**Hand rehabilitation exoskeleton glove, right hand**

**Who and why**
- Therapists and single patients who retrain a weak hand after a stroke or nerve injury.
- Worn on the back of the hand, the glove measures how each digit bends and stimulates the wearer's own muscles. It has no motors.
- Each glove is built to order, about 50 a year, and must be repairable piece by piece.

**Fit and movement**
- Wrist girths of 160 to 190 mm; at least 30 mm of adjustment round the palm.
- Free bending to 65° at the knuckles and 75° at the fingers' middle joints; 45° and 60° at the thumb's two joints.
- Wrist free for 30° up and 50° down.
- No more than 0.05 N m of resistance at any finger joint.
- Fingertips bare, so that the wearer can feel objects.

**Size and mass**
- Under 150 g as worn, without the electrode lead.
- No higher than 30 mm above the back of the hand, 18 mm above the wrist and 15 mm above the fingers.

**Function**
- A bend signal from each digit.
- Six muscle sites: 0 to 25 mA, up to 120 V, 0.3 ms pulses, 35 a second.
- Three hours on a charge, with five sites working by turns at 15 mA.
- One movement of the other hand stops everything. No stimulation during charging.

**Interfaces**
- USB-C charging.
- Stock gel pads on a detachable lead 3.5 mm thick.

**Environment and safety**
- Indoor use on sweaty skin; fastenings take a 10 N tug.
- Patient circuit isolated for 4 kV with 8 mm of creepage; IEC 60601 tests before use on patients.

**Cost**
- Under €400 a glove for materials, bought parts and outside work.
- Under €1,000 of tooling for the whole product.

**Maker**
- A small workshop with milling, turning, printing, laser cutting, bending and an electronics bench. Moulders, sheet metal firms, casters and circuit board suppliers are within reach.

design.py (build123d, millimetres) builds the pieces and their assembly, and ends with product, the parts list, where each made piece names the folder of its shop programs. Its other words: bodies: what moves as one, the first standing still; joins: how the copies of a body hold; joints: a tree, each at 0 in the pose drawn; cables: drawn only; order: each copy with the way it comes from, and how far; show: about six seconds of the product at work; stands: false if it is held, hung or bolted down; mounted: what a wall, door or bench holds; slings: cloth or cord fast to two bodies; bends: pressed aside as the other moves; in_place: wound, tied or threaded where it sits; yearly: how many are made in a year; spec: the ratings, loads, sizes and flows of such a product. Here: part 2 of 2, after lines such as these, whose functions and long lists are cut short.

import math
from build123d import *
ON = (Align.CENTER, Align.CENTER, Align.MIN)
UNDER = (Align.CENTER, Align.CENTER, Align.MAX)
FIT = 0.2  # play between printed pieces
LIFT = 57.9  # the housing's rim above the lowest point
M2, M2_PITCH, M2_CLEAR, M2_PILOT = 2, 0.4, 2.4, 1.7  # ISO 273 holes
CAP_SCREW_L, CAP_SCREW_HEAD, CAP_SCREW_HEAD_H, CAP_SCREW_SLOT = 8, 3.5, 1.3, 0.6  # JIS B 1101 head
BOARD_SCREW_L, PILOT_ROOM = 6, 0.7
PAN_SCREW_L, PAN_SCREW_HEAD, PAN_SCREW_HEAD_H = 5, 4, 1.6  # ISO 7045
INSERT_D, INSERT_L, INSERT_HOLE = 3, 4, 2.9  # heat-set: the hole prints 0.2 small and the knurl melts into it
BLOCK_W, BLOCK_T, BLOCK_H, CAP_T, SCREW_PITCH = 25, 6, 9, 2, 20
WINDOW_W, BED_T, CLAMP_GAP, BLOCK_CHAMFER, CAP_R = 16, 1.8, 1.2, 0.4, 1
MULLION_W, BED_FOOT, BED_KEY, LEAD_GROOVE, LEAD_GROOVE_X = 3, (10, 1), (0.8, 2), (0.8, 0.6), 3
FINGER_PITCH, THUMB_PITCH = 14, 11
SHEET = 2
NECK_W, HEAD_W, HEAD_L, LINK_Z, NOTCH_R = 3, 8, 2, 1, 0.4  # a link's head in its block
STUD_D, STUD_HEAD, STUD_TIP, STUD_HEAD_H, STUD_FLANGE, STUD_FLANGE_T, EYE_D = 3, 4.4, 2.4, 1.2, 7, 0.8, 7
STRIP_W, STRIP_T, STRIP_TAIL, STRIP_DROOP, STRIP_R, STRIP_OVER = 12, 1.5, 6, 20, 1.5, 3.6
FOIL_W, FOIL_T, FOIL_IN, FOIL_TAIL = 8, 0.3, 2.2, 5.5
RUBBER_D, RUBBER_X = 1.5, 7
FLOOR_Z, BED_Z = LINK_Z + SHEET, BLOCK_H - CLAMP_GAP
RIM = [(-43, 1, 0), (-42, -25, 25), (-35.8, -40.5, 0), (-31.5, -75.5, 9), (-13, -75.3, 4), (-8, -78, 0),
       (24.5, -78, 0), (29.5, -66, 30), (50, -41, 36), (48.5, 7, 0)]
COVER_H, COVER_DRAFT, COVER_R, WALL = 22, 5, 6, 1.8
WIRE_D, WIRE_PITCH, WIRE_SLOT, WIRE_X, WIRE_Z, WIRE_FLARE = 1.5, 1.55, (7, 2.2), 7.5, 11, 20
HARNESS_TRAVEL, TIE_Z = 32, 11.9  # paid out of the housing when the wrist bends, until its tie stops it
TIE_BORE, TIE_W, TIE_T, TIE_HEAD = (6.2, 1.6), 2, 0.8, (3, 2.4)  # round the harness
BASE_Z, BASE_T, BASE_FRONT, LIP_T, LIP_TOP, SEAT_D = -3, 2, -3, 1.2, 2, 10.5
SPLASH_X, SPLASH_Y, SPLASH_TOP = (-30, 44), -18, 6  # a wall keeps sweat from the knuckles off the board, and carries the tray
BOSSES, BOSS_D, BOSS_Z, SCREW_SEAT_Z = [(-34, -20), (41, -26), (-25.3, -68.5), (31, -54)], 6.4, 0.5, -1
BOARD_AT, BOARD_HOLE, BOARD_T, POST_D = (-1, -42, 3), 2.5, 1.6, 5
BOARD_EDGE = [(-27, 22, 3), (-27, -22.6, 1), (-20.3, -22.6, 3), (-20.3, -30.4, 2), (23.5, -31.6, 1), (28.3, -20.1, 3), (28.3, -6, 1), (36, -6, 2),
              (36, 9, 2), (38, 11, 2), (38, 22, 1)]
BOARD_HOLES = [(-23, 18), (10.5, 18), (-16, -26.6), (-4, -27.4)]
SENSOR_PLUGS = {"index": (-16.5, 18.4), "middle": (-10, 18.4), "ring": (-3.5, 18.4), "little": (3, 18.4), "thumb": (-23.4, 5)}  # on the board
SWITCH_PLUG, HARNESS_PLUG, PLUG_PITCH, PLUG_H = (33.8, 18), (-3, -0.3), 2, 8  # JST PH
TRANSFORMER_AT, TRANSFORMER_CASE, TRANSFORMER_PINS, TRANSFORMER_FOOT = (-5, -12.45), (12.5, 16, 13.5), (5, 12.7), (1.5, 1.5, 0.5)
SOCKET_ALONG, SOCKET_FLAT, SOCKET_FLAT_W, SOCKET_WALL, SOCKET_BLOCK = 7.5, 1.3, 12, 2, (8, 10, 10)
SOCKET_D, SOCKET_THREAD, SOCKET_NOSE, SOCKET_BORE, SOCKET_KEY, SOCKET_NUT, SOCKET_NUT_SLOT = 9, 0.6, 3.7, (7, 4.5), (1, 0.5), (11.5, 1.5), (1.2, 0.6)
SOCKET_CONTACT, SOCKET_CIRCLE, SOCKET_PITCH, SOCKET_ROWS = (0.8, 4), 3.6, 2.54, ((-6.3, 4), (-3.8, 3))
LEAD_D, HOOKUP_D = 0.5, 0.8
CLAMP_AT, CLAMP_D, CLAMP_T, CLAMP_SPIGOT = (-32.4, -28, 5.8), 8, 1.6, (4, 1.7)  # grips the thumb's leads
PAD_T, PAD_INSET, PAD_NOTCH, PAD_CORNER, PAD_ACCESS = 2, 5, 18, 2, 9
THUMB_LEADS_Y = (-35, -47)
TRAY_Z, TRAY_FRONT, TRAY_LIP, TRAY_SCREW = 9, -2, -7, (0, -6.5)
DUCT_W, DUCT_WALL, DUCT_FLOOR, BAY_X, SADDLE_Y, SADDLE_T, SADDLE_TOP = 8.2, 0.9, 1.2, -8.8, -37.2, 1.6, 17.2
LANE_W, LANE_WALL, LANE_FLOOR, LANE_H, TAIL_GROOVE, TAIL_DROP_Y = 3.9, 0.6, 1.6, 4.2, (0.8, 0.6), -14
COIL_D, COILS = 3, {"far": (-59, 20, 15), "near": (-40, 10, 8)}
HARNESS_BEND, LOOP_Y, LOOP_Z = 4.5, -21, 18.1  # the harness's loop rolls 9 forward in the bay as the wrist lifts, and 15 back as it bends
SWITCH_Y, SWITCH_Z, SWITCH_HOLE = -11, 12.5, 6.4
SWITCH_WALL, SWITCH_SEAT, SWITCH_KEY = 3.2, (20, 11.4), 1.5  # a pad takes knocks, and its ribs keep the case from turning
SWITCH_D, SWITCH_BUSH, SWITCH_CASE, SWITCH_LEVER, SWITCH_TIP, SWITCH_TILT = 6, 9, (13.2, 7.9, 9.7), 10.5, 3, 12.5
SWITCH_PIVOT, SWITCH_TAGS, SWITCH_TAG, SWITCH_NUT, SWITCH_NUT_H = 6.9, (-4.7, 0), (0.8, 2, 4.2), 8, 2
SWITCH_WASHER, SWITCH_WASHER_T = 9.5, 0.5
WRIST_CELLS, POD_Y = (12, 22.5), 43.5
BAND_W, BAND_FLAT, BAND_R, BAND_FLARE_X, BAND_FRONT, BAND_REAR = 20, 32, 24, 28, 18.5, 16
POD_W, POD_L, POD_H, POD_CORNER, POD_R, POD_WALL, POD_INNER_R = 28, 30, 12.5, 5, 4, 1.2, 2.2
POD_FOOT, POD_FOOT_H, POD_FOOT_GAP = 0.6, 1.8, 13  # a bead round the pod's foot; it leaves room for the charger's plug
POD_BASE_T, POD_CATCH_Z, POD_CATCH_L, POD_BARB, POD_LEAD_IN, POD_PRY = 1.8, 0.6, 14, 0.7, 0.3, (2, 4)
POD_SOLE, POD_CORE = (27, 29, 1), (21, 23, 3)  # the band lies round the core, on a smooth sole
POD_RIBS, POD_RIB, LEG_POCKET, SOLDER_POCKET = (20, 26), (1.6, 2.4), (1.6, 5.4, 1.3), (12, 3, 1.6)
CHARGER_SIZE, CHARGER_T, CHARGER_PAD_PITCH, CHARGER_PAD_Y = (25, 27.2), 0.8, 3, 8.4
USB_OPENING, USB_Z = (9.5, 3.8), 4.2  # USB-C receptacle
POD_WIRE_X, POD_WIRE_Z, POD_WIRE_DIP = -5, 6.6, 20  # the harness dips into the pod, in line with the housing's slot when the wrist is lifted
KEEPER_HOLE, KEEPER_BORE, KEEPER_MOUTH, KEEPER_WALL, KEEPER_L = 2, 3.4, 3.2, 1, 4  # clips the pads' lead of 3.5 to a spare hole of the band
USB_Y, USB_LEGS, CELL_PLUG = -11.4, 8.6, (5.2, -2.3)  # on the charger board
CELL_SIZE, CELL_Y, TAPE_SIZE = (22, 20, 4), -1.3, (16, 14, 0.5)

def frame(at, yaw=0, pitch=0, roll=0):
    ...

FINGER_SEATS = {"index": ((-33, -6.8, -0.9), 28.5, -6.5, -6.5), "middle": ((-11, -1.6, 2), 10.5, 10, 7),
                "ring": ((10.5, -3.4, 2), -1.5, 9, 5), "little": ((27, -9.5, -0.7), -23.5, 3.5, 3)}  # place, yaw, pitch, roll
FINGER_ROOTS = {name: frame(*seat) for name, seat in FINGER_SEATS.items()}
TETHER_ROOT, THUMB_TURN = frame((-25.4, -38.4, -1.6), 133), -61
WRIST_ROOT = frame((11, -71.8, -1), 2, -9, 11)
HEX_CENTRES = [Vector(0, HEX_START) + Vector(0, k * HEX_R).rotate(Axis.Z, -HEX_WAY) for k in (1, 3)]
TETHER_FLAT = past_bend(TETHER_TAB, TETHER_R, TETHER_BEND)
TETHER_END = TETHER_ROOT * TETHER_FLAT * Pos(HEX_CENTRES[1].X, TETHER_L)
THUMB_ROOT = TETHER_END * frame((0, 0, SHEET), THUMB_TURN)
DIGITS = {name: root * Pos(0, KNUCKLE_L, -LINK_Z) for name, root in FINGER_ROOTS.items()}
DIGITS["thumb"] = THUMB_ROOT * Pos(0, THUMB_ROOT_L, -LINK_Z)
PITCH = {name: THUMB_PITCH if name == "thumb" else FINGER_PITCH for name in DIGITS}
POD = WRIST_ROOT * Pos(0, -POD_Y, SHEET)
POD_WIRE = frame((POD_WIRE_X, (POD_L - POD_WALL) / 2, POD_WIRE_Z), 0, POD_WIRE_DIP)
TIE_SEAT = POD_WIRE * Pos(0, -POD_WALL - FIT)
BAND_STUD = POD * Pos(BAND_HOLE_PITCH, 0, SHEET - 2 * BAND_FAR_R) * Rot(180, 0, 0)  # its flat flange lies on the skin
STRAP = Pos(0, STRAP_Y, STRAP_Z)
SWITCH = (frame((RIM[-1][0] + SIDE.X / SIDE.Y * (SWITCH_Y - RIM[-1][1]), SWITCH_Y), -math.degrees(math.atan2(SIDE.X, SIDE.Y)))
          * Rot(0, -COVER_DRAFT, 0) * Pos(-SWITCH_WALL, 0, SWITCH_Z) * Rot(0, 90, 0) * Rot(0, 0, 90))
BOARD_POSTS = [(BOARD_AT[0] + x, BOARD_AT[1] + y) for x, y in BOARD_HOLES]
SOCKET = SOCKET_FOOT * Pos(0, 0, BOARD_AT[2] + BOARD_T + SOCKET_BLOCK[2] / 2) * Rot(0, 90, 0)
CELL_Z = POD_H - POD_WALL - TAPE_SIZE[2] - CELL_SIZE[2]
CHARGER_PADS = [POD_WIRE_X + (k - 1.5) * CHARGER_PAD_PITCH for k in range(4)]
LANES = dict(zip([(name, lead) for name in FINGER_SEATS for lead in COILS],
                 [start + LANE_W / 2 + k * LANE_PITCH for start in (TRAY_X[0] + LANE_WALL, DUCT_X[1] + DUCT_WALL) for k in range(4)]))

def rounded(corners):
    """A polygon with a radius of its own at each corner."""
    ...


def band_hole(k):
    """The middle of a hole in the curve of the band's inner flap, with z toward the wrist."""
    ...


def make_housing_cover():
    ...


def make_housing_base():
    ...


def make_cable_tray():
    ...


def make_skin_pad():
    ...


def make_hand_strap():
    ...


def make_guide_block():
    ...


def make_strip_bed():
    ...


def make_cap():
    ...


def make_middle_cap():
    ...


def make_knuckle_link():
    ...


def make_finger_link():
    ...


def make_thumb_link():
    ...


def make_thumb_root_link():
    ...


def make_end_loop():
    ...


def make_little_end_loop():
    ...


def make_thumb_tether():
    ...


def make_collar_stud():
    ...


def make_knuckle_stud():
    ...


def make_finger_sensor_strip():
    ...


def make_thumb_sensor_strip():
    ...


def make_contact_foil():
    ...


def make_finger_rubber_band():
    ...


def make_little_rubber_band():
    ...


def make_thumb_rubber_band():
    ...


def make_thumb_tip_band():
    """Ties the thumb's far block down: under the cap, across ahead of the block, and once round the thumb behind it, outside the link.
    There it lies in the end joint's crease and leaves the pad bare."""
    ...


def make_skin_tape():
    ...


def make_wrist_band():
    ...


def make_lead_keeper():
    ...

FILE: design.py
def make_pod_cover():
    with BuildPart() as room:
        with BuildSketch():
            RectangleRounded(POD_W - 2 * POD_WALL, POD_L - 2 * POD_WALL, POD_CORNER - POD_WALL)
        extrude(amount=POD_H - POD_WALL)
        fillet(room.edges().group_by(Axis.Z)[-1], POD_INNER_R)
        # Ribs hold the charger board down
        with Locations((0, 0, POD_BASE_T + CHARGER_T)), GridLocations(*POD_RIBS, 2, 2):
            Box(*POD_RIB, POD_H, align=ON, mode=Mode.SUBTRACT)
        with Locations(TIE_SEAT * Pos(0, 0, -TIE_BORE[1])):  # takes the pull of the harness's tie
            Box(WIRE_SLOT[0] + 2 * POD_WALL, POD_H, POD_H, align=(Align.CENTER, Align.MIN, Align.MIN), mode=Mode.SUBTRACT)
    with BuildPart() as foot:
        with BuildSketch():
            RectangleRounded(POD_W + 2 * POD_FOOT, POD_L + 2 * POD_FOOT, POD_CORNER + POD_FOOT)
        extrude(amount=POD_FOOT_H)
        chamfer(foot.edges().group_by(Axis.Z)[-1], POD_FOOT)
        with Locations((0, -POD_L / 2)):
            Box(POD_FOOT_GAP, POD_WALL, POD_FOOT_H, align=(Align.CENTER, Align.MAX, Align.MIN), mode=Mode.SUBTRACT)
    with BuildPart() as cover:
        with BuildSketch():
            RectangleRounded(POD_W, POD_L, POD_CORNER)
        extrude(amount=POD_H)
        fillet(cover.edges().group_by(Axis.Z)[-1], POD_R)
        add(foot.part)
        add(room.part, mode=Mode.SUBTRACT)
        chamfer(cover.faces().sort_by(Axis.Z)[0].inner_wires()[0].edges(), POD_LEAD_IN)
        with BuildSketch(Plane.XZ):  # grooves for the base's barbs
            x = POD_W / 2 - POD_WALL
            half = [(x, POD_CATCH_Z), (x + POD_BARB - FIT, POD_CATCH_Z), (x + POD_BARB - FIT, POD_BASE_T), (x, POD_BASE_T + POD_BARB)]
            Polygon(*half, *[(-x, z) for x, z in reversed(half)], align=None)
        extrude(amount=POD_CATCH_L / 2 + FIT, both=True, mode=Mode.SUBTRACT)
        for place, size in ((Pos(0, -POD_L / 2, USB_Z), USB_OPENING), (POD_WIRE, WIRE_SLOT)):
            with BuildSketch(Plane(place * Rot(90, 0, 0))):
                SlotOverall(*size)
                Rectangle(size[0], POD_H, align=(Align.CENTER, Align.MAX))  # socket and harness slide in from the rim
            extrude(amount=POD_CORNER, both=True, mode=Mode.SUBTRACT)
    return cover.part


def make_pod_base():
    inset = POD_WALL + FIT
    with BuildPart() as base:
        with BuildSketch(Plane.XY.offset(-SHEET)):
            RectangleRounded(*POD_SOLE[:2], POD_CORNER)
        extrude(amount=-POD_SOLE[2])
        chamfer(base.edges().group_by(Axis.Z)[0], POD_SOLE[2] / 2)
        with BuildSketch():
            RectangleRounded(*POD_CORE)
        extrude(amount=-SHEET)
        with BuildSketch():
            RectangleRounded(POD_W - 2 * inset, POD_L - 2 * inset, POD_CORNER - inset)
        extrude(amount=POD_BASE_T)
        with BuildSketch(Plane.XZ):  # barbs with a ramp of 29 degrees
            x = POD_W / 2 - inset
            half = [(x + POD_BARB, POD_CATCH_Z + FIT), (x + POD_BARB, POD_CATCH_Z + 1.5 * FIT), (x + FIT, POD_BASE_T)]
            Polygon(*half, *[(-x, z) for x, z in reversed(half)], align=None)
        extrude(amount=POD_CATCH_L / 2, both=True)
        with GridLocations(POD_W - 2 * inset, 0, 2, 1):  # a blade here lifts the cover's wall off the barbs
            Box(*POD_PRY, POD_BASE_T, align=ON, mode=Mode.SUBTRACT)
        # Tongues close the cover under the socket and under the harness
        with Locations((0, -POD_L / 2)):
            Box(USB_OPENING[0] - 2 * FIT, 2 * inset, POD_BASE_T, align=(Align.CENTER, Align.MIN, Align.MIN))
        with Locations((POD_WIRE_X, POD_L / 2)):
            Box(WIRE_SLOT[0] - 2 * FIT, 2 * inset, POD_BASE_T, align=(Align.CENTER, Align.MAX, Align.MIN))
            Box(WIRE_SLOT[0] - 2 * FIT, POD_WALL, POD_WIRE_Z - WIRE_SLOT[1] / 2, align=(Align.CENTER, Align.MAX, Align.MIN))
        # Blind pockets for the socket's legs and the harness's solder joints
        with Locations((0, USB_Y + 1.1, POD_BASE_T)), GridLocations(USB_LEGS, 0, 2, 1):
            Box(*LEG_POCKET, align=UNDER, mode=Mode.SUBTRACT)
        with Locations((POD_WIRE_X, CHARGER_PAD_Y, POD_BASE_T)):
            Box(*SOLDER_POCKET, align=UNDER, mode=Mode.SUBTRACT)
    return base.part


def make_cable_tie():
    with BuildPart() as tie:
        with BuildSketch(Plane.XZ):
            SlotOverall(*[size + 2 * TIE_T for size in TIE_BORE])
            with Locations((0, TIE_BORE[1] / 2)):
                Rectangle(*TIE_HEAD, align=(Align.CENTER, Align.MIN))
            SlotOverall(*TIE_BORE, mode=Mode.SUBTRACT)
        extrude(amount=TIE_W / 2, both=True)
    return tie.part


def make_cell():
    with BuildPart() as cell:
        Box(*CELL_SIZE, align=ON)
        fillet(cell.edges(), 1.5)
    return cell.part


def make_cell_tape():
    with BuildPart() as tape:
        with BuildSketch():
            RectangleRounded(*TAPE_SIZE[:2], 2)
        extrude(amount=TAPE_SIZE[2])
    return tape.part


def make_main_board():
    edge = rounded(BOARD_EDGE)
    with BuildPart() as board:
        with BuildSketch():
            add(edge)
            with Locations(*BOARD_HOLES):
                Circle(BOARD_HOLE / 2, mode=Mode.SUBTRACT)
        extrude(amount=BOARD_T)
    return board.part


def make_charger_board():
    with BuildPart() as board:
        with BuildSketch():
            RectangleRounded(*CHARGER_SIZE, POD_CORNER - POD_WALL)
        extrude(amount=CHARGER_T)
    return board.part


def make_pulse_transformer():
    width, length, height = TRANSFORMER_CASE
    with BuildPart() as transformer:
        with Locations((0, 0, height)):
            Box(width, length, height - TRANSFORMER_FOOT[2], align=UNDER)
        fillet(transformer.edges().group_by(Axis.Z)[-1], 1)
        with GridLocations(width - TRANSFORMER_FOOT[0], length - TRANSFORMER_FOOT[1], 2, 2):
            Box(*TRANSFORMER_FOOT, align=ON)
    return transformer.part


def make_electrode_socket():
    """Seven sunk contacts at the bottom of a keyed well; their legs go down into the board under its block."""
    depth, width, height = SOCKET_BLOCK
    with BuildPart() as socket:
        Box(height, width, depth, align=UNDER)
        Cylinder(SOCKET_D / 2, SOCKET_NOSE, align=ON)
        chamfer(socket.edges().group_by(Axis.Z)[-1], 0.3)
        with BuildSketch(Plane.XY.offset(SOCKET_NOSE)):
            Circle(SOCKET_BORE[0] / 2)
            with Locations((-SOCKET_BORE[0] / 2, 0)):
                Rectangle(2 * SOCKET_KEY[1], SOCKET_KEY[0], mode=Mode.SUBTRACT)
        extrude(amount=-SOCKET_BORE[1], mode=Mode.SUBTRACT)
        with Locations((0, 0, SOCKET_NOSE - SOCKET_BORE[1])):
            Hole(SOCKET_CONTACT[0] / 2, SOCKET_CONTACT[1])
            with PolarLocations(SOCKET_CIRCLE / 2, 6, 30):
                Hole(SOCKET_CONTACT[0] / 2, SOCKET_CONTACT[1])
    return socket.part


def make_socket_nut():
    with BuildPart() as nut:
        Cylinder(SOCKET_NUT[0] / 2, SOCKET_NUT[1], align=ON)
        chamfer(nut.edges().group_by(Axis.Z)[-1], 0.3)
        Hole(SOCKET_D / 2)
        with Locations((0, 0, SOCKET_NUT[1])):
            Box(SOCKET_NUT[0], *SOCKET_NUT_SLOT, align=UNDER, mode=Mode.SUBTRACT)
    return nut.part


def make_lead_clamp():
    with BuildPart() as clamp:
        Cylinder(CLAMP_SPIGOT[0] / 2, CLAMP_SPIGOT[1], align=ON)  # bottoms on the post when the pad is squeezed by 15%
        with Locations((0, 0, CLAMP_SPIGOT[1])):
            Cylinder(CLAMP_D / 2, CLAMP_T, align=ON)
        chamfer(clamp.edges().group_by(Axis.Z)[-1], BLOCK_CHAMFER)
        Hole(M2_CLEAR / 2)
    return clamp.part


def make_lead_pad():
    with BuildPart() as pad:
        Cylinder(CLAMP_D / 2, SHEET, align=ON)
        Hole(CLAMP_SPIGOT[0] / 2)
    return pad.part


def slotted_screw(length):
    with BuildPart() as screw:
        with BuildSketch(Plane.XZ):
            with BuildLine():
                Polyline((0, CAP_SCREW_HEAD_H), (0, -length), (M2 / 2 - 0.3, -length), (M2 / 2, 0.5 - length), (M2 / 2, 0), (CAP_SCREW_HEAD / 2, 0), (CAP_SCREW_HEAD / 2, 0.4))
                TangentArc((0, CAP_SCREW_HEAD_H), (CAP_SCREW_HEAD / 2, 0.4), tangent=(1, 0))
            make_face()
        revolve(axis=Axis.Z)
        with Locations((0, 0, CAP_SCREW_HEAD_H)):
            Box(CAP_SCREW_HEAD, CAP_SCREW_SLOT, 0.8, align=UNDER, mode=Mode.SUBTRACT)
    return screw.part


def make_cap_screw():
    return slotted_screw(CAP_SCREW_L)


def make_board_screw():
    return slotted_screw(BOARD_SCREW_L)


def make_pan_screw():
    with BuildPart() as screw:
        Cylinder(PAN_SCREW_HEAD / 2, PAN_SCREW_HEAD_H, align=ON)
        fillet(screw.edges().group_by(Axis.Z)[-1], 0.8)
        Cylinder(M2 / 2, PAN_SCREW_L, align=UNDER)
    return screw.part


def make_insert():
    with BuildPart() as insert:
        Cylinder(INSERT_D / 2, INSERT_L, align=UNDER)
        Hole(M2 / 2)
    return insert.part


def make_toggle_switch_bush():
    with BuildPart() as bush:
        Box(*SWITCH_CASE[:2], 0.6, align=UNDER)
        Cylinder(SWITCH_D / 2, SWITCH_BUSH, align=ON)
        chamfer(bush.edges().group_by(Axis.Z)[-1], 0.4)
        with Locations((0, 0, SWITCH_PIVOT - 0.4 * SWITCH_D)):
            Cylinder(0.36 * SWITCH_D + 0.05, SWITCH_BUSH, align=ON, mode=Mode.SUBTRACT)
    return bush.part


def make_toggle_switch_case():
    with BuildPart() as case:
        with Locations((0, 0, -0.6)):
            Box(SWITCH_CASE[0] - 0.4, SWITCH_CASE[1] - 0.4, SWITCH_CASE[2] - 0.6, align=UNDER)
        chamfer(case.edges().group_by(Axis.Z)[0], 0.5)
        with Locations(*[(x, 0, -SWITCH_CASE[2]) for x in SWITCH_TAGS]):
            Box(*SWITCH_TAG, align=UNDER)
    return case.part


def make_toggle_switch_lever():
    reach = SWITCH_BUSH - SWITCH_PIVOT + SWITCH_LEVER - SWITCH_TIP / 2
    with BuildPart() as lever:
        with Locations(Location((0, 0, SWITCH_PIVOT), (0, -SWITCH_TILT, 0))):
            Sphere(0.36 * SWITCH_D)
            Cone(0.17 * SWITCH_D, SWITCH_TIP / 2, reach, align=ON)
            with Locations((0, 0, reach)):
                Sphere(SWITCH_TIP / 2)
    return lever.part


def make_switch_washer():
    with BuildPart() as washer:
        Cylinder(SWITCH_WASHER / 2, SWITCH_WASHER_T, align=ON)
        Hole(SWITCH_HOLE / 2)
    return washer.part


def make_switch_nut():
    with BuildPart() as nut:
        with BuildSketch():
            RegularPolygon(SWITCH_NUT / 2, 6, major_radius=False)
            Circle(SWITCH_D / 2, mode=Mode.SUBTRACT)
        extrude(amount=SWITCH_NUT_H)
    return nut.part


HAND = Pos(0, 0, LIFT)
FINGERS = list(FINGER_ROOTS)
BLOCKS = [HAND * place * Pos(0, k * PITCH[name]) for name, place in DIGITS.items() for k in range(3)]
THUMB = HAND * DIGITS["thumb"]
BOARD = HAND * Pos(*BOARD_AT) * Pos(0, 0, BOARD_T)
TIES = [HAND * Pos(WIRE_X, RIM[6][1] + WALL + TIE_W + HARNESS_TRAVEL, TIE_Z), HAND * POD * TIE_SEAT * Pos(0, -TIE_W / 2)]
CLAMP = HAND * Pos(*CLAMP_AT)
KEEPER = HAND * POD * band_hole(KEEPER_HOLE) * Pos(0, 0, SHEET / 2 + 1.5 * FIT) * Rot(180, 0, 0)

if __name__ == "__main__":
    block, cap, cap_screw, pan_screw, foil = make_guide_block(), make_cap(), make_cap_screw(), make_pan_screw(), make_contact_foil()
    knuckle_link, finger_link, thumb_link, loop = make_knuckle_link(), make_finger_link(), make_thumb_link(), make_end_loop()
    strip, rubber, collar_stud = make_finger_sensor_strip(), make_finger_rubber_band(), make_collar_stud()
    board_screw, insert, knuckle_stud = make_board_screw(), make_insert(), make_knuckle_stud()
    middle_cap, bed = make_middle_cap(), make_strip_bed()
    assembly = Compound(children=[
        HAND * make_housing_base(),  # Housing base-1
        HAND * make_housing_cover(),  # Housing cover-1
        HAND * Pos(0, 0, BASE_Z - PAD_T) * make_skin_pad(),  # Skin pad-1
        HAND * STRAP * make_hand_strap(),  # Hand strap-1
        HAND * Pos(*BOARD_AT) * make_main_board(),  # Main board-1
        *[HAND * Pos(x, y, BOARD_AT[2] + BOARD_T) * board_screw for x, y in BOARD_POSTS],  # Board screw
        BOARD * Pos(*TRANSFORMER_AT) * make_pulse_transformer(),  # Pulse transformer-1
        HAND * SOCKET * make_electrode_socket(),  # Electrode socket-1
        HAND * SOCKET * Pos(0, 0, SOCKET_WALL) * make_socket_nut(),  # Socket nut-1
        HAND * make_cable_tray(),  # Cable tray-1
        HAND * Pos(*TRAY_SCREW, TRAY_Z + DUCT_FLOOR) * board_screw,  # Tray screw-1
        CLAMP * make_lead_pad(),  # Lead pad-1
        CLAMP * make_lead_clamp(),  # Lead clamp-1
        CLAMP * Pos(0, 0, CLAMP_SPIGOT[1] + CLAMP_T) * cap_screw,  # Clamp screw-1
        *[HAND * Pos(x, y, BOSS_Z) * Rot(180, 0, 0) * insert for x, y in BOSSES],  # Insert
        *[HAND * Pos(x, y, SCREW_SEAT_Z) * Rot(180, 0, 0) * pan_screw for x, y in BOSSES],  # Cover screw
        HAND * SWITCH * make_toggle_switch_bush(),  # Toggle switch bush-1
        HAND * SWITCH * make_toggle_switch_case(),  # Toggle switch case-1
        HAND * SWITCH * make_toggle_switch_lever(),  # Toggle switch lever-1
        HAND * SWITCH * Pos(0, 0, SWITCH_WALL) * make_switch_washer(),  # Switch washer-1
        HAND * SWITCH * Pos(0, 0, SWITCH_WALL + SWITCH_WASHER_T) * make_switch_nut(),  # Switch nut-1
        *[place * block for place in BLOCKS],  # Guide block
        *[place * bed for place in BLOCKS],  # Strip bed
        *[BLOCKS[3 * i + k] * Pos(0, 0, BLOCK_H) * cap for i in range(5) for k in (0, 2)],  # Cap
        *[place * Pos(0, 0, BLOCK_H) * middle_cap for place in BLOCKS[1::3]],  # Middle cap
        *[place * frame((x, 0, BLOCK_H + CAP_T), 45) * cap_screw for place in BLOCKS for x in (-SCREW_PITCH / 2, SCREW_PITCH / 2)],  # Cap screw
        *[BLOCKS[3 * i + k] * frame((0, 0, BED_Z - FOIL_T), turn) * foil for i in range(5) for k, turn in ((0, 180), (2, 0))],  # Contact foil
        *[HAND * root * knuckle_link for root in FINGER_ROOTS.values()],  # Knuckle link
        *[BLOCKS[3 * i + k] * Pos(0, 0, LINK_Z) * finger_link for i in range(4) for k in (0, 1)],  # Finger link
        *[BLOCKS[3 * i + 2] * Pos(0, 0, LINK_Z) * loop for i in range(3)],  # End loop
        BLOCKS[11] * Pos(0, 0, LINK_Z) * make_little_end_loop(),  # Little end loop-1
        *[BLOCKS[3 * i + 1] * Pos(0, 0, BED_Z) * strip for i in range(4)],  # Finger sensor strip
        *[BLOCKS[3 * i] * rubber for i in range(3)],  # Finger rubber band
        BLOCKS[9] * make_little_rubber_band(),  # Little rubber band-1
        HAND * TETHER_ROOT * make_thumb_tether(),  # Thumb tether-1
        HAND * THUMB_ROOT * make_thumb_root_link(),  # Thumb root link-1
        *[THUMB * Pos(0, k * THUMB_PITCH, LINK_Z) * thumb_link for k in (0, 1)],  # Thumb link
        THUMB * Pos(0, THUMB_PITCH, BED_Z) * make_thumb_sensor_strip(),  # Thumb sensor strip-1
        THUMB * make_thumb_rubber_band(),  # Thumb rubber band-1
        BLOCKS[-1] * make_thumb_tip_band(),  # Thumb tip band-1
        BLOCKS[-1] * make_skin_tape(),  # Skin tape-1
        HAND * TETHER_END * collar_stud,  # Collar stud-1
        HAND * BAND_STUD * collar_stud,  # Collar stud-2
        *[HAND * root * Pos(0, 0, -SHEET - FIT) * knuckle_stud for root in FINGER_ROOTS.values()],  # Knuckle stud
        HAND * POD * make_wrist_band(),  # Wrist band-1
        KEEPER * make_lead_keeper(),  # Lead keeper-1
        HAND * POD * make_pod_base(),  # Pod base-1
        HAND * POD * make_pod_cover(),  # Pod cover-1
        HAND * POD * Pos(0, 0, POD_BASE_T) * make_charger_board(),  # Charger board-1
        HAND * POD * Pos(0, CELL_Y, CELL_Z) * make_cell(),  # Cell-1
        HAND * POD * Pos(0, CELL_Y, CELL_Z + CELL_SIZE[2]) * make_cell_tape(),  # Cell tape-1
        *[place * make_cable_tie() for place in TIES],  # Cable tie
    ])


def point(place, *at):
    return [round(v, 3) for v in (place * Pos(*at)).position]


def way(place, *direction):
    return [round(v, 5) for v in (place * Pos(*direction)).position - place.position]


def copies(name, numbers):
    return [f"{name}-{n}" for n in numbers]


def made(name, material, finish, **more):
    return {name: {"folder": name.lower().replace(" ", "_"), "material": material, "finish": finish, **more}}


def wire(d, finish, *stops):
    """A wire through (body, point) stops, each passed in the direction from the one before to the one after."""
    spots = [Vector(at) for _, at in stops]
    ways = [(spots[min(k + 1, len(spots) - 1)] - spots[max(k - 1, 0)]).normalized() for k in range(len(spots))]
    return {"d": d, "finish": finish, "through": [[body, at, [round(v, 3) for v in to]] for (body, at), to in zip(stops, ways)]}


def coiled(x, lead, plug):
    """A finger's lead inside the housing: from its plug up through the slit, back along the groove, one and a half times round the peg, then coiled to the lane's lip."""
    (peg, turns, length), radius, floor = COILS[lead], COIL_D / 2, TRAY_Z + LANE_FLOOR
    tail, low, axis = x - radius, floor - TAIL_GROOVE[1] / 2, floor + radius + LEAD_D / 2
    start, ahead = peg + radius + LEAD_D, SPLASH_Y + WALL
    spots = [plug, (plug[0], ahead, plug[2]), ((plug[0] + tail) / 2, TAIL_DROP_Y + 1.5, plug[2]), (tail, TAIL_DROP_Y + 3.5, TRAY_Z - 2), (tail, TAIL_DROP_Y + 3, TRAY_Z - 0.5),
             (tail, TAIL_DROP_Y + 0.5, low), (tail, TAIL_DROP_Y - 3, low), (tail, start + 2, low)]
    spots += [(x - radius * math.cos(k * math.pi / 2), peg - radius * math.sin(k * math.pi / 2), floor + LEAD_D * (0.6 + 0.3 * k)) for k in range(7)]
    spots += [(x - radius * math.sin(k * math.pi / 2), start + length * k / (4 * turns), axis + radius * math.cos(k * math.pi / 2)) for k in range(4 * turns + 1)]
    spots += [(x, y, z) for y, z in ((start + length + 3, axis), (start + length + 9, floor + LEAD_D), (TRAY_LIP - 3, floor + LEAD_D), (TRAY_LIP - 0.5, floor + LEAD_D / 4), (TRAY_FRONT - 0.5, TRAY_Z - 1.5))]
    return [("hand", point(HAND, *spot)) for spot in spots]

def rolling_loop(n):
    """One wire of the harness in the housing: up from its plug, over the saddle, round in the bay and back along the duct. The four loops lie one inside the other."""
    x, y = BOARD_AT[0] + HARNESS_PLUG[0] - n * PLUG_PITCH, BOARD_AT[1] + HARNESS_PLUG[1]
    rise = [(x, y, BOARD_AT[2] + BOARD_T + PLUG_H)] + [(x, y + HARNESS_BEND * (1 - math.cos(k * math.pi / 4)), LOOP_Z - HARNESS_BEND * (1 - math.sin(k * math.pi / 4))) for k in range(3)]
    upper, lower = Vector(x, LOOP_Y, LOOP_Z), Vector(WIRE_X + n * WIRE_PITCH, LOOP_Y, TIE_Z)
    middle, half = (upper + lower) / 2, (upper - lower) / 2
    turn = [tuple(middle + half * math.cos(k * math.pi / 6) + Vector(0, half.length * math.sin(k * math.pi / 6))) for k in range(7)]
    return [*rise, (x, y + 2 * HARNESS_BEND, LOOP_Z), (x, LOOP_Y - 3, LOOP_Z), *turn, (lower.X, LOOP_Y - 3, TIE_Z)]


def flexure(name, on, moves, link, place, at, axis, span, **more):
    return {"name": name, "type": "hinge", "on": on, "moves": moves, "at": point(place, *at), "axis": way(place, *axis), "range": span, "flexes": link, **more}


def put(names, place, direction, travel):
    return {"put": names, "from": way(place, *direction), "travel": travel}


UP, DOWN, CURL = (0, 0, 1), (0, 0, -1), (-1, 0, 0)
MCP_Y, DIP_Y, FLEX_Z = -20, 7.5, -2
# The wrist's hinge lies in the middle of the wearer's wrist. A digit's hinges are its links' own axes of bending: on the hand it turns
# about the knuckles, DIGIT_R under the blocks, so that each link also stretches by up to 18, which its cells are sized for
# The DIP hinge is only the end loop's swing: the wearer's last joint is free and unsensed
RANGES = {"index": (80, 85, 75), "middle": (85, 95, 75), "ring": (90, 95, 75), "little": (75, 85, 75)}
# A chain turns on its stud until it meets its neighbour or the cover; further spread bends its link sideways
SPREAD = {"index": [-15, 15], "middle": [-3, 15], "ring": [-6, 3], "little": [-5, 7]}
WRIST_RANGE = [-33, 60]  # at 34 degrees up the pod meets the housing, which from there on pushes the band up the forearm
# Where the far and the near lead pass under the front wall
LEAD_EXITS = {"index": ((-28.5, 1.2, 4), (-24, 1.5, 4.6)), "middle": ((-16.5, 1.7, 5.9), (-11.5, 2, 6.4)),
              "ring": ((13.5, 3.4, 6.7), (17.5, 3.7, 6.3)), "little": ((25.5, 4.4, 5.8), (31, 4.8, 5.2))}
SWITCH_LOOP = [(0.5, 4, 4.6), (2.5, -4, 6), (6.5, -9, 5), (6.5, -15, 4), (2.5, -17, 3), (-0.5, -13, 3), (0, -5, 4), (0, -1.2, 2.8), (0, 0, 0)]  # lets the cover lie beside the base
CELL_LOOP = [(11, 6, 8.8), (12.2, 4.5, 6.6), (11, 1, 5.9), (9.5, 4, 5.9), (7, 9.5, 5.9), (9.5, 11, 4.9), (11, 6, 4.1)]  # lets it be plugged outside the cover
# The thumb's leads hang slack outside; they have a fold over their clamp, and another on the way to the side wall
THUMB_FOLD = [(-4, 0.25), (0, 0.25), (2.5, 0.4), (4.4, 2.8), (2, 5.6), (-2, 5.8), (-4.4, 8.6), (-2, 11.4)]
THUMB_LOOP = [[(3.5, 3, 17), (4.3, -1, 14), (4, -1, 6), (3, 0, 2), (-1, 0, -0.4)], [(4.3, 7, 17), (4.8, 2, 14), (4.5, 0.5, 6), (3.6, -0.5, 1.2), (1.8, 0, -0.5), (-1, 0, -0.5)]]
THUMB_SLACK = [[(21, -25, 3), (7, -18, 4), (-3, -11, 4.5)], [(17, -34, 4), (5, -24, 4), (-4, -12, 4.5)]]
bodies, joins, joints, slings, digit_steps, cables = {"hand": ["Housing base-1"]}, [], [], [], [], []
for i, name in enumerate(DIGITS):
    thumb, first, last = name == "thumb", BLOCKS[3 * i], BLOCKS[3 * i + 2]
    blocks, caps = copies("Guide block", range(3 * i + 1, 3 * i + 4)), [f"Cap-{2 * i + 1}", f"Middle cap-{i + 1}", f"Cap-{2 * i + 2}"]
    screws, foils = copies("Cap screw", range(6 * i + 1, 6 * i + 7)), copies("Contact foil", (2 * i + 1, 2 * i + 2))
    beds = copies("Strip bed", range(3 * i + 1, 3 * i + 4))
    root = "Thumb root link-1" if thumb else f"Knuckle link-{i + 1}"
    links = copies("Thumb link", (1, 2)) if thumb else copies("Finger link", (2 * i + 1, 2 * i + 2))
    sensor = "Thumb sensor strip-1" if thumb else f"Finger sensor strip-{i + 1}"
    band = {"little": "Little rubber band-1", "thumb": "Thumb rubber band-1"}.get(name, f"Finger rubber band-{i + 1}")
    near, far = f"{name} proximal", f"{name} {'distal' if thumb else 'middle'}"
    bodies[near] = [*blocks[:2], *beds[:2], *caps[:2], *screws[:4], foils[0], links[0], sensor, band]
    bodies[far] = [blocks[2], beds[2], caps[2], *screws[4:], foils[1], links[1]]
    joins += [[foils[0], beds[0], "glue"], [foils[1], beds[2], "glue"], *[[sensor, foil, "glue"] for foil in foils]]
    slings.append([sensor, near, far])  # the strip stretches with the joint and doesn't stop it
    steps = [{"put": [blocks[0]]}, put([root], first, UP, 10)]
    for k in (0, 1):
        steps += [put([links[k]], first, UP, 10), put([blocks[k + 1]], first, DOWN, 10)]
    if thumb:
        bodies[near].append(root)
        bodies[far] += ["Thumb tip band-1", "Skin tape-1"]
        joins.append(["Skin tape-1", blocks[2], "glue"])
        bodies["thumb base"] = ["Thumb tether-1", "Collar stud-1"]
        joins += [["Thumb tether-1", "Housing base-1", "snap"], ["Thumb tether-1", "Collar stud-1", "snap"], [root, "Collar stud-1", "snap"]]
        joints += [flexure("thumb opposition", "hand", "thumb base", "Thumb tether-1", HAND, point(TETHER_ROOT * TETHER_FLAT, *HEX_CENTRES[0]), (0, -1, 0), [-10, 35]),
                   flexure("thumb MCP", "thumb base", near, root, first, (0, -THUMB_PITCH / 2, FLEX_Z), CURL, [0, 50]),
                   flexure("thumb IP", near, far, links[1], last, (0, -THUMB_PITCH / 2, FLEX_Z), CURL, [-5, 70])]
        steps += [put(["Thumb tether-1"], first, DOWN, 6), put(["Collar stud-1"], first, DOWN, 8)]
    else:
        loop, pivot = "Little end loop-1" if name == "little" else f"End loop-{i + 1}", f"Knuckle stud-{i + 1}"
        bodies[f"{name} root"], bodies[f"{name} tip"] = [root, pivot], [loop]
        joins.append([root, pivot, "snap"])
        joints += [flexure(f"{name} spread", "hand", f"{name} root", root, HAND * FINGER_ROOTS[name], (0, 0, SHEET / 2), UP, SPREAD[name]),
                   flexure(f"{name} MCP", f"{name} root", near, root, first, (0, MCP_Y, FLEX_Z), CURL, [-5, RANGES[name][0]]) | {"axis": way(frame((0, 0, 0), FINGER_SEATS[name][1]), *CURL)},
                   flexure(f"{name} PIP", near, far, links[1], last, (0, -FINGER_PITCH / 2, FLEX_Z), CURL, [0, RANGES[name][1]]),
                   flexure(f"{name} DIP", far, f"{name} tip", loop, last, (0, DIP_Y, FLEX_Z), CURL, [0, RANGES[name][2]])]
        steps.append(put([loop], first, UP, 22))
    # One lead ends under the near foil; the other slides through the blocks' windows to the far one
    plug, groove = BOARD * Pos(*SENSOR_PLUGS[name], 1.5), BED_Z - FOIL_T - LEAD_GROOVE[1] / 2
    for k, (side, lead) in enumerate(((1, "near"), (-1, "far"))):
        if thumb:
            across = (CLAMP_D + CLAMP_SPIGOT[0]) / 4 + side * 0.3
            stops = [("hand", point(plug, -x, side / 2, 0)) for x in (4, 5.5)] + [("hand", point(CLAMP, across - m * 0.2, y, z)) for m, (y, z) in enumerate(THUMB_FOLD)]
            stops += [("hand", point(HAND, RIM[2][0] + x + k, THUMB_LEADS_Y[k] + y, z)) for x, y, z in THUMB_LOOP[k]]
            stops += [(body, point(first, *at)) for body, at in zip(("thumb base", "thumb base", near), THUMB_SLACK[k])]
        else:
            stops = coiled(LANES[name, lead], lead, point(HAND.inverse() * plug, side / 2, 4, 0))
            stops += [("hand", point(HAND, *LEAD_EXITS[name][1 - k])), (near, point(first, side * 3, -12.5, 4.4))]
        if side > 0:
            stops += [(near, point(first, LEAD_GROOVE_X * (-1 if thumb else 1), y, z)) for y, z in ((-8, 5.4), (-3.5, groove), (1.5, groove))]
        else:
            stops += [(near, point(first, -5.8, n * PITCH[name] + y, 5)) for n in (0, 1) for y in (-3.5, 3.5)] + [(far, point(last, -LEAD_GROOVE_X, y, groove)) for y in (-3.5, 1.5)]
        cables.append(wire(LEAD_D, "black rubber", *stops))
    steps += [put(beds, first, UP, 8), put(foils, first, UP, 6), put([sensor], first, UP, 6), {"put": [band] + ["Thumb tip band-1"] * thumb, "in_place": "wound"}, put(caps, first, UP, 6), put(screws, first, UP, 12)]
    digit_steps += [{"group": name, "steps": steps}, put([f"@{name}"], HAND if thumb else first, UP, 12)] + ([] if thumb else [put([pivot], first, DOWN, 10)])

bodies["wrist"] = ["Wrist band-1", "Collar stud-2", "Lead keeper-1", "Pod base-1", "Pod cover-1", "Charger board-1", "Cell-1", "Cell tape-1", "Cable tie-2"]
bodies["switch lever"] = ["Toggle switch lever-1"]
WRIST, TOGGLE = HAND * POD, HAND * SWITCH
# Harness: two feeds and two returns, so that one broken strand stops nothing
for k, colour in enumerate(("#d8321e", "black", "black", "#d8321e")):
    n = k - 1.5
    x = n * WIRE_PITCH
    cables.append(wire(WIRE_D, f"{colour} rubber", *[("hand", point(HAND, *spot)) for spot in rolling_loop(n)],
                       *[("hand", point(TIES[0], x, y, 0)) for y in (3, -3, -20)], *[("hand", point(HAND, WIRE_X + x, RIM[6][1] + y, WIRE_Z)) for y in (4, 1.5)],
                       *[("wrist", point(WRIST * POD_WIRE, x, y, 0)) for y in (0.6, -1.2, -3.2)],
                       ("wrist", point(WRIST, CHARGER_PADS[k], CHARGER_PAD_Y, POD_BASE_T + CHARGER_T))))
for k, colour in enumerate(("red", "black", "white")):
    plug = WRIST * Pos(CELL_PLUG[0], CELL_PLUG[1] + k - 1, POD_BASE_T + CHARGER_T + 1.5)
    cables.append(wire(0.6, f"{colour} rubber", *[("wrist", point(WRIST, x, y + 0.7 * (k - 1), z)) for x, y, z in CELL_LOOP], *[("wrist", point(plug, x, y, 0)) for x, y in ((6.8, 2), (4.6, 0))]))
for k, x in enumerate(SWITCH_TAGS):
    cables.append(wire(HOOKUP_D, "red rubber", *[("hand", point(TOGGLE, x, y, 1 - SWITCH_CASE[2] - SWITCH_TAG[2])) for y in (0, 2.5)],
                       *[("hand", point(BOARD * Pos(*SWITCH_PLUG, PLUG_H), dx, y + (k - 0.5) * PLUG_PITCH, z + k * HOOKUP_D * (z > 0))) for dx, y, z in SWITCH_LOOP]))


def curl(share, *names):
    angles = {"thumb": {"opposition": 28, "MCP": 30, "IP": 50}, **{name: {"MCP": 50, "PIP": 65, "DIP": 16} for name in FINGERS}}
    return {f"{name} {joint}": share * angle for name in names for joint, angle in angles[name].items()}


SHELL, CLEAR_PRINT, WHITE_PRINT, ELASTIC = "#e6e2d2 plastic", "#d9d5c1 plastic", "#f6f4ec plastic", "#dcd8cc rubber"
SWITCH_NAME = "miniature toggle switch, M6 bush, SPST on-off, 3 A"
STAINLESS = {"material": "stainless steel", "finish": "stainless steel"}


def forming_screw(length, grams):
    return {"bought": f"slotted pan head thread-forming screw M2 x {length}", **STAINLESS, "grams": grams,
            "threads": [{"male": True, "d": M2, "pitch": -M2_PITCH, "from": [0, 0, 0], "to": [0, 0, -length]}]}


def elastic_band(slack, grams):
    """Drawn as worn, stretched by about 30%."""
    return {"bought": f"latex-free rubber band, {RUBBER_D} mm cord, {slack} round when slack", "material": "rubber", "finish": "#d9b81c rubber", "grams": grams}


def stretch_sensor(length, grams):
    return {"bought": f"resistive stretch sensor {STRIP_W} x {STRIP_T} x {length}, conductive ionic gel (8 ohm m, 30 kPa) in a silicone skin, with mesh-backed, punched ends, 10 kilohm at rest, to 200% strain",
            "material": "silicone, with a core of conductive gel", "finish": "clear", "grams": grams}


product = {
    "name": "Hand rehabilitation exoskeleton glove",
    "yearly": 50,
    "pieces": {
        **made("Housing cover", "PETG", SHELL), **made("Housing base", "PETG", SHELL), **made("Skin pad", "foam", "#e8e6de foam"),
        **made("Guide block", "PETG", CLEAR_PRINT), **made("Strip bed", "PETG", CLEAR_PRINT), **made("Lead clamp", "PETG", CLEAR_PRINT),
        **made("Cap", "PETG", WHITE_PRINT), **made("Middle cap", "PETG", WHITE_PRINT), **made("Collar stud", "PETG", CLEAR_PRINT),
        **made("Cable tray", "PETG", CLEAR_PRINT), **made("Lead keeper", "PETG", CLEAR_PRINT),
        **made("Knuckle stud", "PETG", CLEAR_PRINT), **made("Pod cover", "PETG", "#eeebe0 plastic"), **made("Pod base", "PETG", SHELL), **made("Cell tape", "foam", "white foam"),
        **{name: entry for piece in ("Hand strap", "Knuckle link", "Finger link", "End loop", "Little end loop", "Thumb tether", "Thumb root link", "Thumb link", "Wrist band", "Lead pad")
           for name, entry in made(piece, "silicone", ELASTIC).items()},
        "Finger sensor strip": stretch_sensor(49, 1), "Thumb sensor strip": stretch_sensor(43, 0.9), **made("Contact foil", "phosphor bronze", "tinned"),
        **made("Main board", "FR4", "green"), **made("Charger board", "FR4", "green"),
        "Pulse transformer": {"bought": "pulse transformer EI 14, 1:10, 40 mV s at the secondary, split bobbin, potted in a case, pin rows 12.7 apart, 8 mm creepage, 4 kV",
                              "material": "electrical steel, copper, epoxy", "finish": "black plastic", "grams": 7},
        "Electrode socket": {"bought": "medical push-pull panel socket, size 0, plastic, 7 sunk contacts with legs for a board, keyed, touch-proof, 250 V, 2000 matings",
                             "material": "PPSU", "finish": "#e8e4d4 plastic", "grams": 1.6,
                             "threads": [{"male": True, "d": SOCKET_D, "pitch": SOCKET_THREAD, "from": [0, 0, 0], "to": [0, 0, SOCKET_NOSE]}]},
        "Socket nut": {"bought": "slotted ring nut M9 x 0.6, plastic", "material": "PPSU", "finish": "#e8e4d4 plastic", "grams": 0.1,
                       "threads": [{"male": False, "d": SOCKET_D, "pitch": SOCKET_THREAD, "from": [0, 0, 0], "to": [0, 0, SOCKET_NUT[1]]}]},
        **dict.fromkeys(("Cap screw", "Clamp screw"), forming_screw(CAP_SCREW_L, 0.22)), **dict.fromkeys(("Board screw", "Tray screw"), forming_screw(BOARD_SCREW_L, 0.18)),
        "Cover screw": {"bought": "ISO7045 M2x5", **STAINLESS},
        "Insert": {"bought": "INSERT M2x4"},
        "Cable tie": {"bought": "cable tie 2 x 70, trimmed", "material": "nylon", "finish": "white plastic", "grams": 0.05},
        "Finger rubber band": elastic_band(135, 0.28), "Little rubber band": elastic_band(120, 0.25), "Thumb rubber band": elastic_band(140, 0.29),
        "Thumb tip band": {"bought": "clear elastic band, 1 mm cord, 80 round when slack", "material": "rubber", "finish": "clear", "grams": 0.1},
        "Skin tape": {"bought": "double-sided medical skin tape, 0.2 thick, cut to 24 x 5", "material": "polyester film, acrylic adhesive", "finish": "clear", "grams": 0.03},
        "Cell": {"bought": "lithium polymer pouch cell 402020, 3.7 V, 0.12 Ah, with protection board, thermistor and plug", "material": "foil pouch, lithium polymer", "finish": "silver foil", "grams": 3},
        "Toggle switch bush": {"bought": SWITCH_NAME, "material": "brass", "finish": "nickel plated", "grams": 1.7,
                               "threads": [{"male": True, "d": SWITCH_D, "pitch": 0.75, "from": [0, 0, 0.5], "to": [0, 0, SWITCH_BUSH]}]},
        "Toggle switch case": {"bought": SWITCH_NAME, "material": "thermoset plastic", "finish": "black plastic", "grams": 1.3},
        "Toggle switch lever": {"bought": SWITCH_NAME, "material": "brass", "finish": "chrome", "grams": 0.9},
        "Switch washer": {"bought": "panel washer 6.4 x 9.5 x 0.5", "material": "steel", "finish": "nickel plated", "grams": 0.15},
        "Switch nut": {"bought": "panel nut M6 x 0.75", "material": "brass", "finish": "nickel plated", "grams": 0.4,
                       "threads": [{"male": False, "d": SWITCH_D, "pitch": 0.75, "from": [0, 0, 0], "to": [0, 0, SWITCH_NUT_H]}]},
    },
    "bodies": bodies,
    "joins": joins + [
        ["Skin pad-1", "Housing base-1", "glue"], ["Hand strap-1", "Housing cover-1", "snap"],
        *[[name, "Housing cover-1", "press"] for name in copies("Insert", range(1, 5))],
        ["Pulse transformer-1", "Main board-1", "solder"], ["Electrode socket-1", "Main board-1", "solder"],
        ["Wrist band-1", "Housing base-1", "snap"], ["Wrist band-1", "Pod base-1", "snap"],
        ["Wrist band-1", "Collar stud-2", "snap"], ["Wrist band-1", "Lead keeper-1", "snap"], ["Pod cover-1", "Pod base-1", "snap"],
        ["Cell tape-1", "Pod cover-1", "glue"], ["Cell-1", "Cell tape-1", "glue"]],
    "joints": joints + [
        flexure("wrist", "hand", "wrist", "Wrist band-1", HAND * WRIST_ROOT, (0, -sum(WRIST_CELLS) / 2, SHEET - BAND_R), (1, 0, 0), WRIST_RANGE),
        {"name": "power switch", "type": "hinge", "on": "hand", "moves": "switch lever", "at": point(TOGGLE, 0, 0, SWITCH_PIVOT), "axis": way(TOGGLE, 0, 1, 0), "range": [0, 2 * SWITCH_TILT]}],
    "slings": slings,
    "bends": [["Thumb tip band-1", "Thumb rubber band-1"]],  # both lie on the thumb and move with its skin
    # Rails: cell 3.7 V, 0.12 Ah, through a 0.35 A fuse and the toggle, which stops everything; 3.3 V, 30 mA at peak, for controller,
    # accelerometer and sensors; 12 V, in pulses of up to 0.26 A, for the transformer. USB 5 V, 72 mA, charges the cell and cuts the glove's feed in the pod.
    # Patient's circuit: it floats behind 4 kV and 8 mm. Each of six channels has its own 0 to 25 mA in steps of 0.1, up to 120 V, 0.3 ms, 35 a second.
    # When switched on, each channel starts at 0 mA and waits to be set anew. The soldered board is lacquered on both sides, with its plugs and socket masked.
    # Each pad's 250 V capacitor has a bleed; with the pads on, it is empty half a second after the last pulse.
    # Five sensor strips: two black leads each, to J3..J7 and the controller's analogue inputs. Toggle: two red wires to J2.
    # Pod: four wires to J1. Cell and thermistor: three wires to BT1. What crosses the patient's circuit lies in the tray, on a closed floor between walls.
    # The cables end at the electrode socket, J8. The therapist's lead is 3.5 thick and 600 long, with the socket's 7-way push-pull plug at one end and
    # seven 2 mm pins for stock self-adhesive gel pads at the other; it is clipped into the band's keeper with 60 of slack for the wrist. The pads are 32 or more:
    # four over the fingers' flexors and one over their extensors in the forearm, one on the ball of the thumb, and a return of 50 x 50
    "cables": cables,
    # Soft pieces are stretched and bent into place, and each wire goes in with the pieces that it joins
    "order": [
        {"put": ["Housing base-1"]},
        *digit_steps,
        {"group": "pod", "steps": [
            {"put": ["Pod cover-1"]}, put(["Cell tape-1"], WRIST, DOWN, 15), put(["Cell-1"], WRIST, DOWN, 15), {"put": ["Cable tie-2"], "in_place": "tied"},
            put(["Charger board-1"], WRIST, DOWN, 8), put(["Pod base-1"], WRIST, DOWN, 8), {"put": ["Wrist band-1"], "in_place": "wound"}, put(["Collar stud-2"], WRIST, UP, 8),
            put(["Lead keeper-1"], KEEPER, DOWN, 10)]},
        # The link's eye passes beside the tongue and is stretched over its stud, and its neck slips into the notch
        {"put": ["@pod"], "path": [way(WRIST, NECK_W / 2, 0, 0), way(WRIST, 0, 0, SHEET + STUD_HEAD_H), way(WRIST, 0, -2 * EYE_D, 0)]},
        {"group": "board", "steps": [{"put": ["Main board-1"]}, put(["Pulse transformer-1", "Electrode socket-1"], HAND, UP, 6)]},
        put(["@board"], HAND, UP, 10), put(copies("Board screw", range(1, 5)), HAND, UP, 12),
        # The five sensor plugs go in now, with the board screwed down; the tray follows, and the coils and the harness are laid into it from above
        *[put([name], HAND, UP, 16) for name in ("Lead pad-1", "Lead clamp-1", "Clamp screw-1", "Cable tray-1", "Tray screw-1")],
        {"put": ["Cable tie-1"], "in_place": "tied"},
        {"group": "cover", "steps": [
            {"put": ["Housing cover-1"]}, put(copies("Insert", range(1, 5)), HAND, DOWN, 8),
            {"put": ["Toggle switch bush-1", "Toggle switch case-1", "Toggle switch lever-1"],
             "path": [way(TOGGLE, 0, 0, -SWITCH_BUSH - 0.5), way(TOGGLE * Rot(0, -SWITCH_TILT, 0), 0, 0, -SWITCH_LEVER - 2 * SWITCH_KEY), [0, 0, -25]]},
            *[{"put": [name], "path": [way(TOGGLE, 0, 0, SWITCH_BUSH - SWITCH_WALL + 0.5), way(TOGGLE * Rot(0, -SWITCH_TILT, 0), 0, 0, SWITCH_LEVER + 1)]}
              for name in ("Switch washer-1", "Switch nut-1")]]},
        # The strap is drawn tail first through the index finger's lug from inside as the cover goes on, and buckled from outside
        put(["@cover"], HAND, UP, 30), {"put": ["Hand strap-1"], "in_place": "threaded"},
        put(copies("Cover screw", range(1, 5)), HAND, DOWN, 10), put(["Socket nut-1"], HAND * SOCKET, UP, 6), put(["Skin pad-1"], HAND, DOWN, 6),
        put(["Skin tape-1"], BLOCKS[-1], DOWN, 6)],
    "show": [
        {"move": {"power switch": 2 * SWITCH_TILT}, "seconds": 0.3},
        {"move": curl(1, *DIGITS), "seconds": 1.2},
        {"move": curl(0, *DIGITS) | {"index spread": 8, "middle spread": 3, "ring spread": -3, "little spread": -5}, "seconds": 1},
        {"move": curl(1.2, "index", "thumb") | {f"{name} spread": 0 for name in FINGERS}, "seconds": 0.8},
        *[{"move": curl(0, before) | curl(1.2, name) | curl(0, "thumb"), "seconds": 0.6} for before, name in zip(FINGERS, FINGERS[1:])],
        {"move": curl(0, "little") | {"wrist": 35}, "seconds": 0.7},
        {"move": {"wrist": 0}, "seconds": 0.6}],
    # The power is that of the radio with five channels at 15 mA, which work and rest by turns.
    "spec": {"grams": 135, "volts": 3.7, "watts": 0.11, "run_hours": 3},
    "stands": False, "mounted": ["Housing base-1"],
}
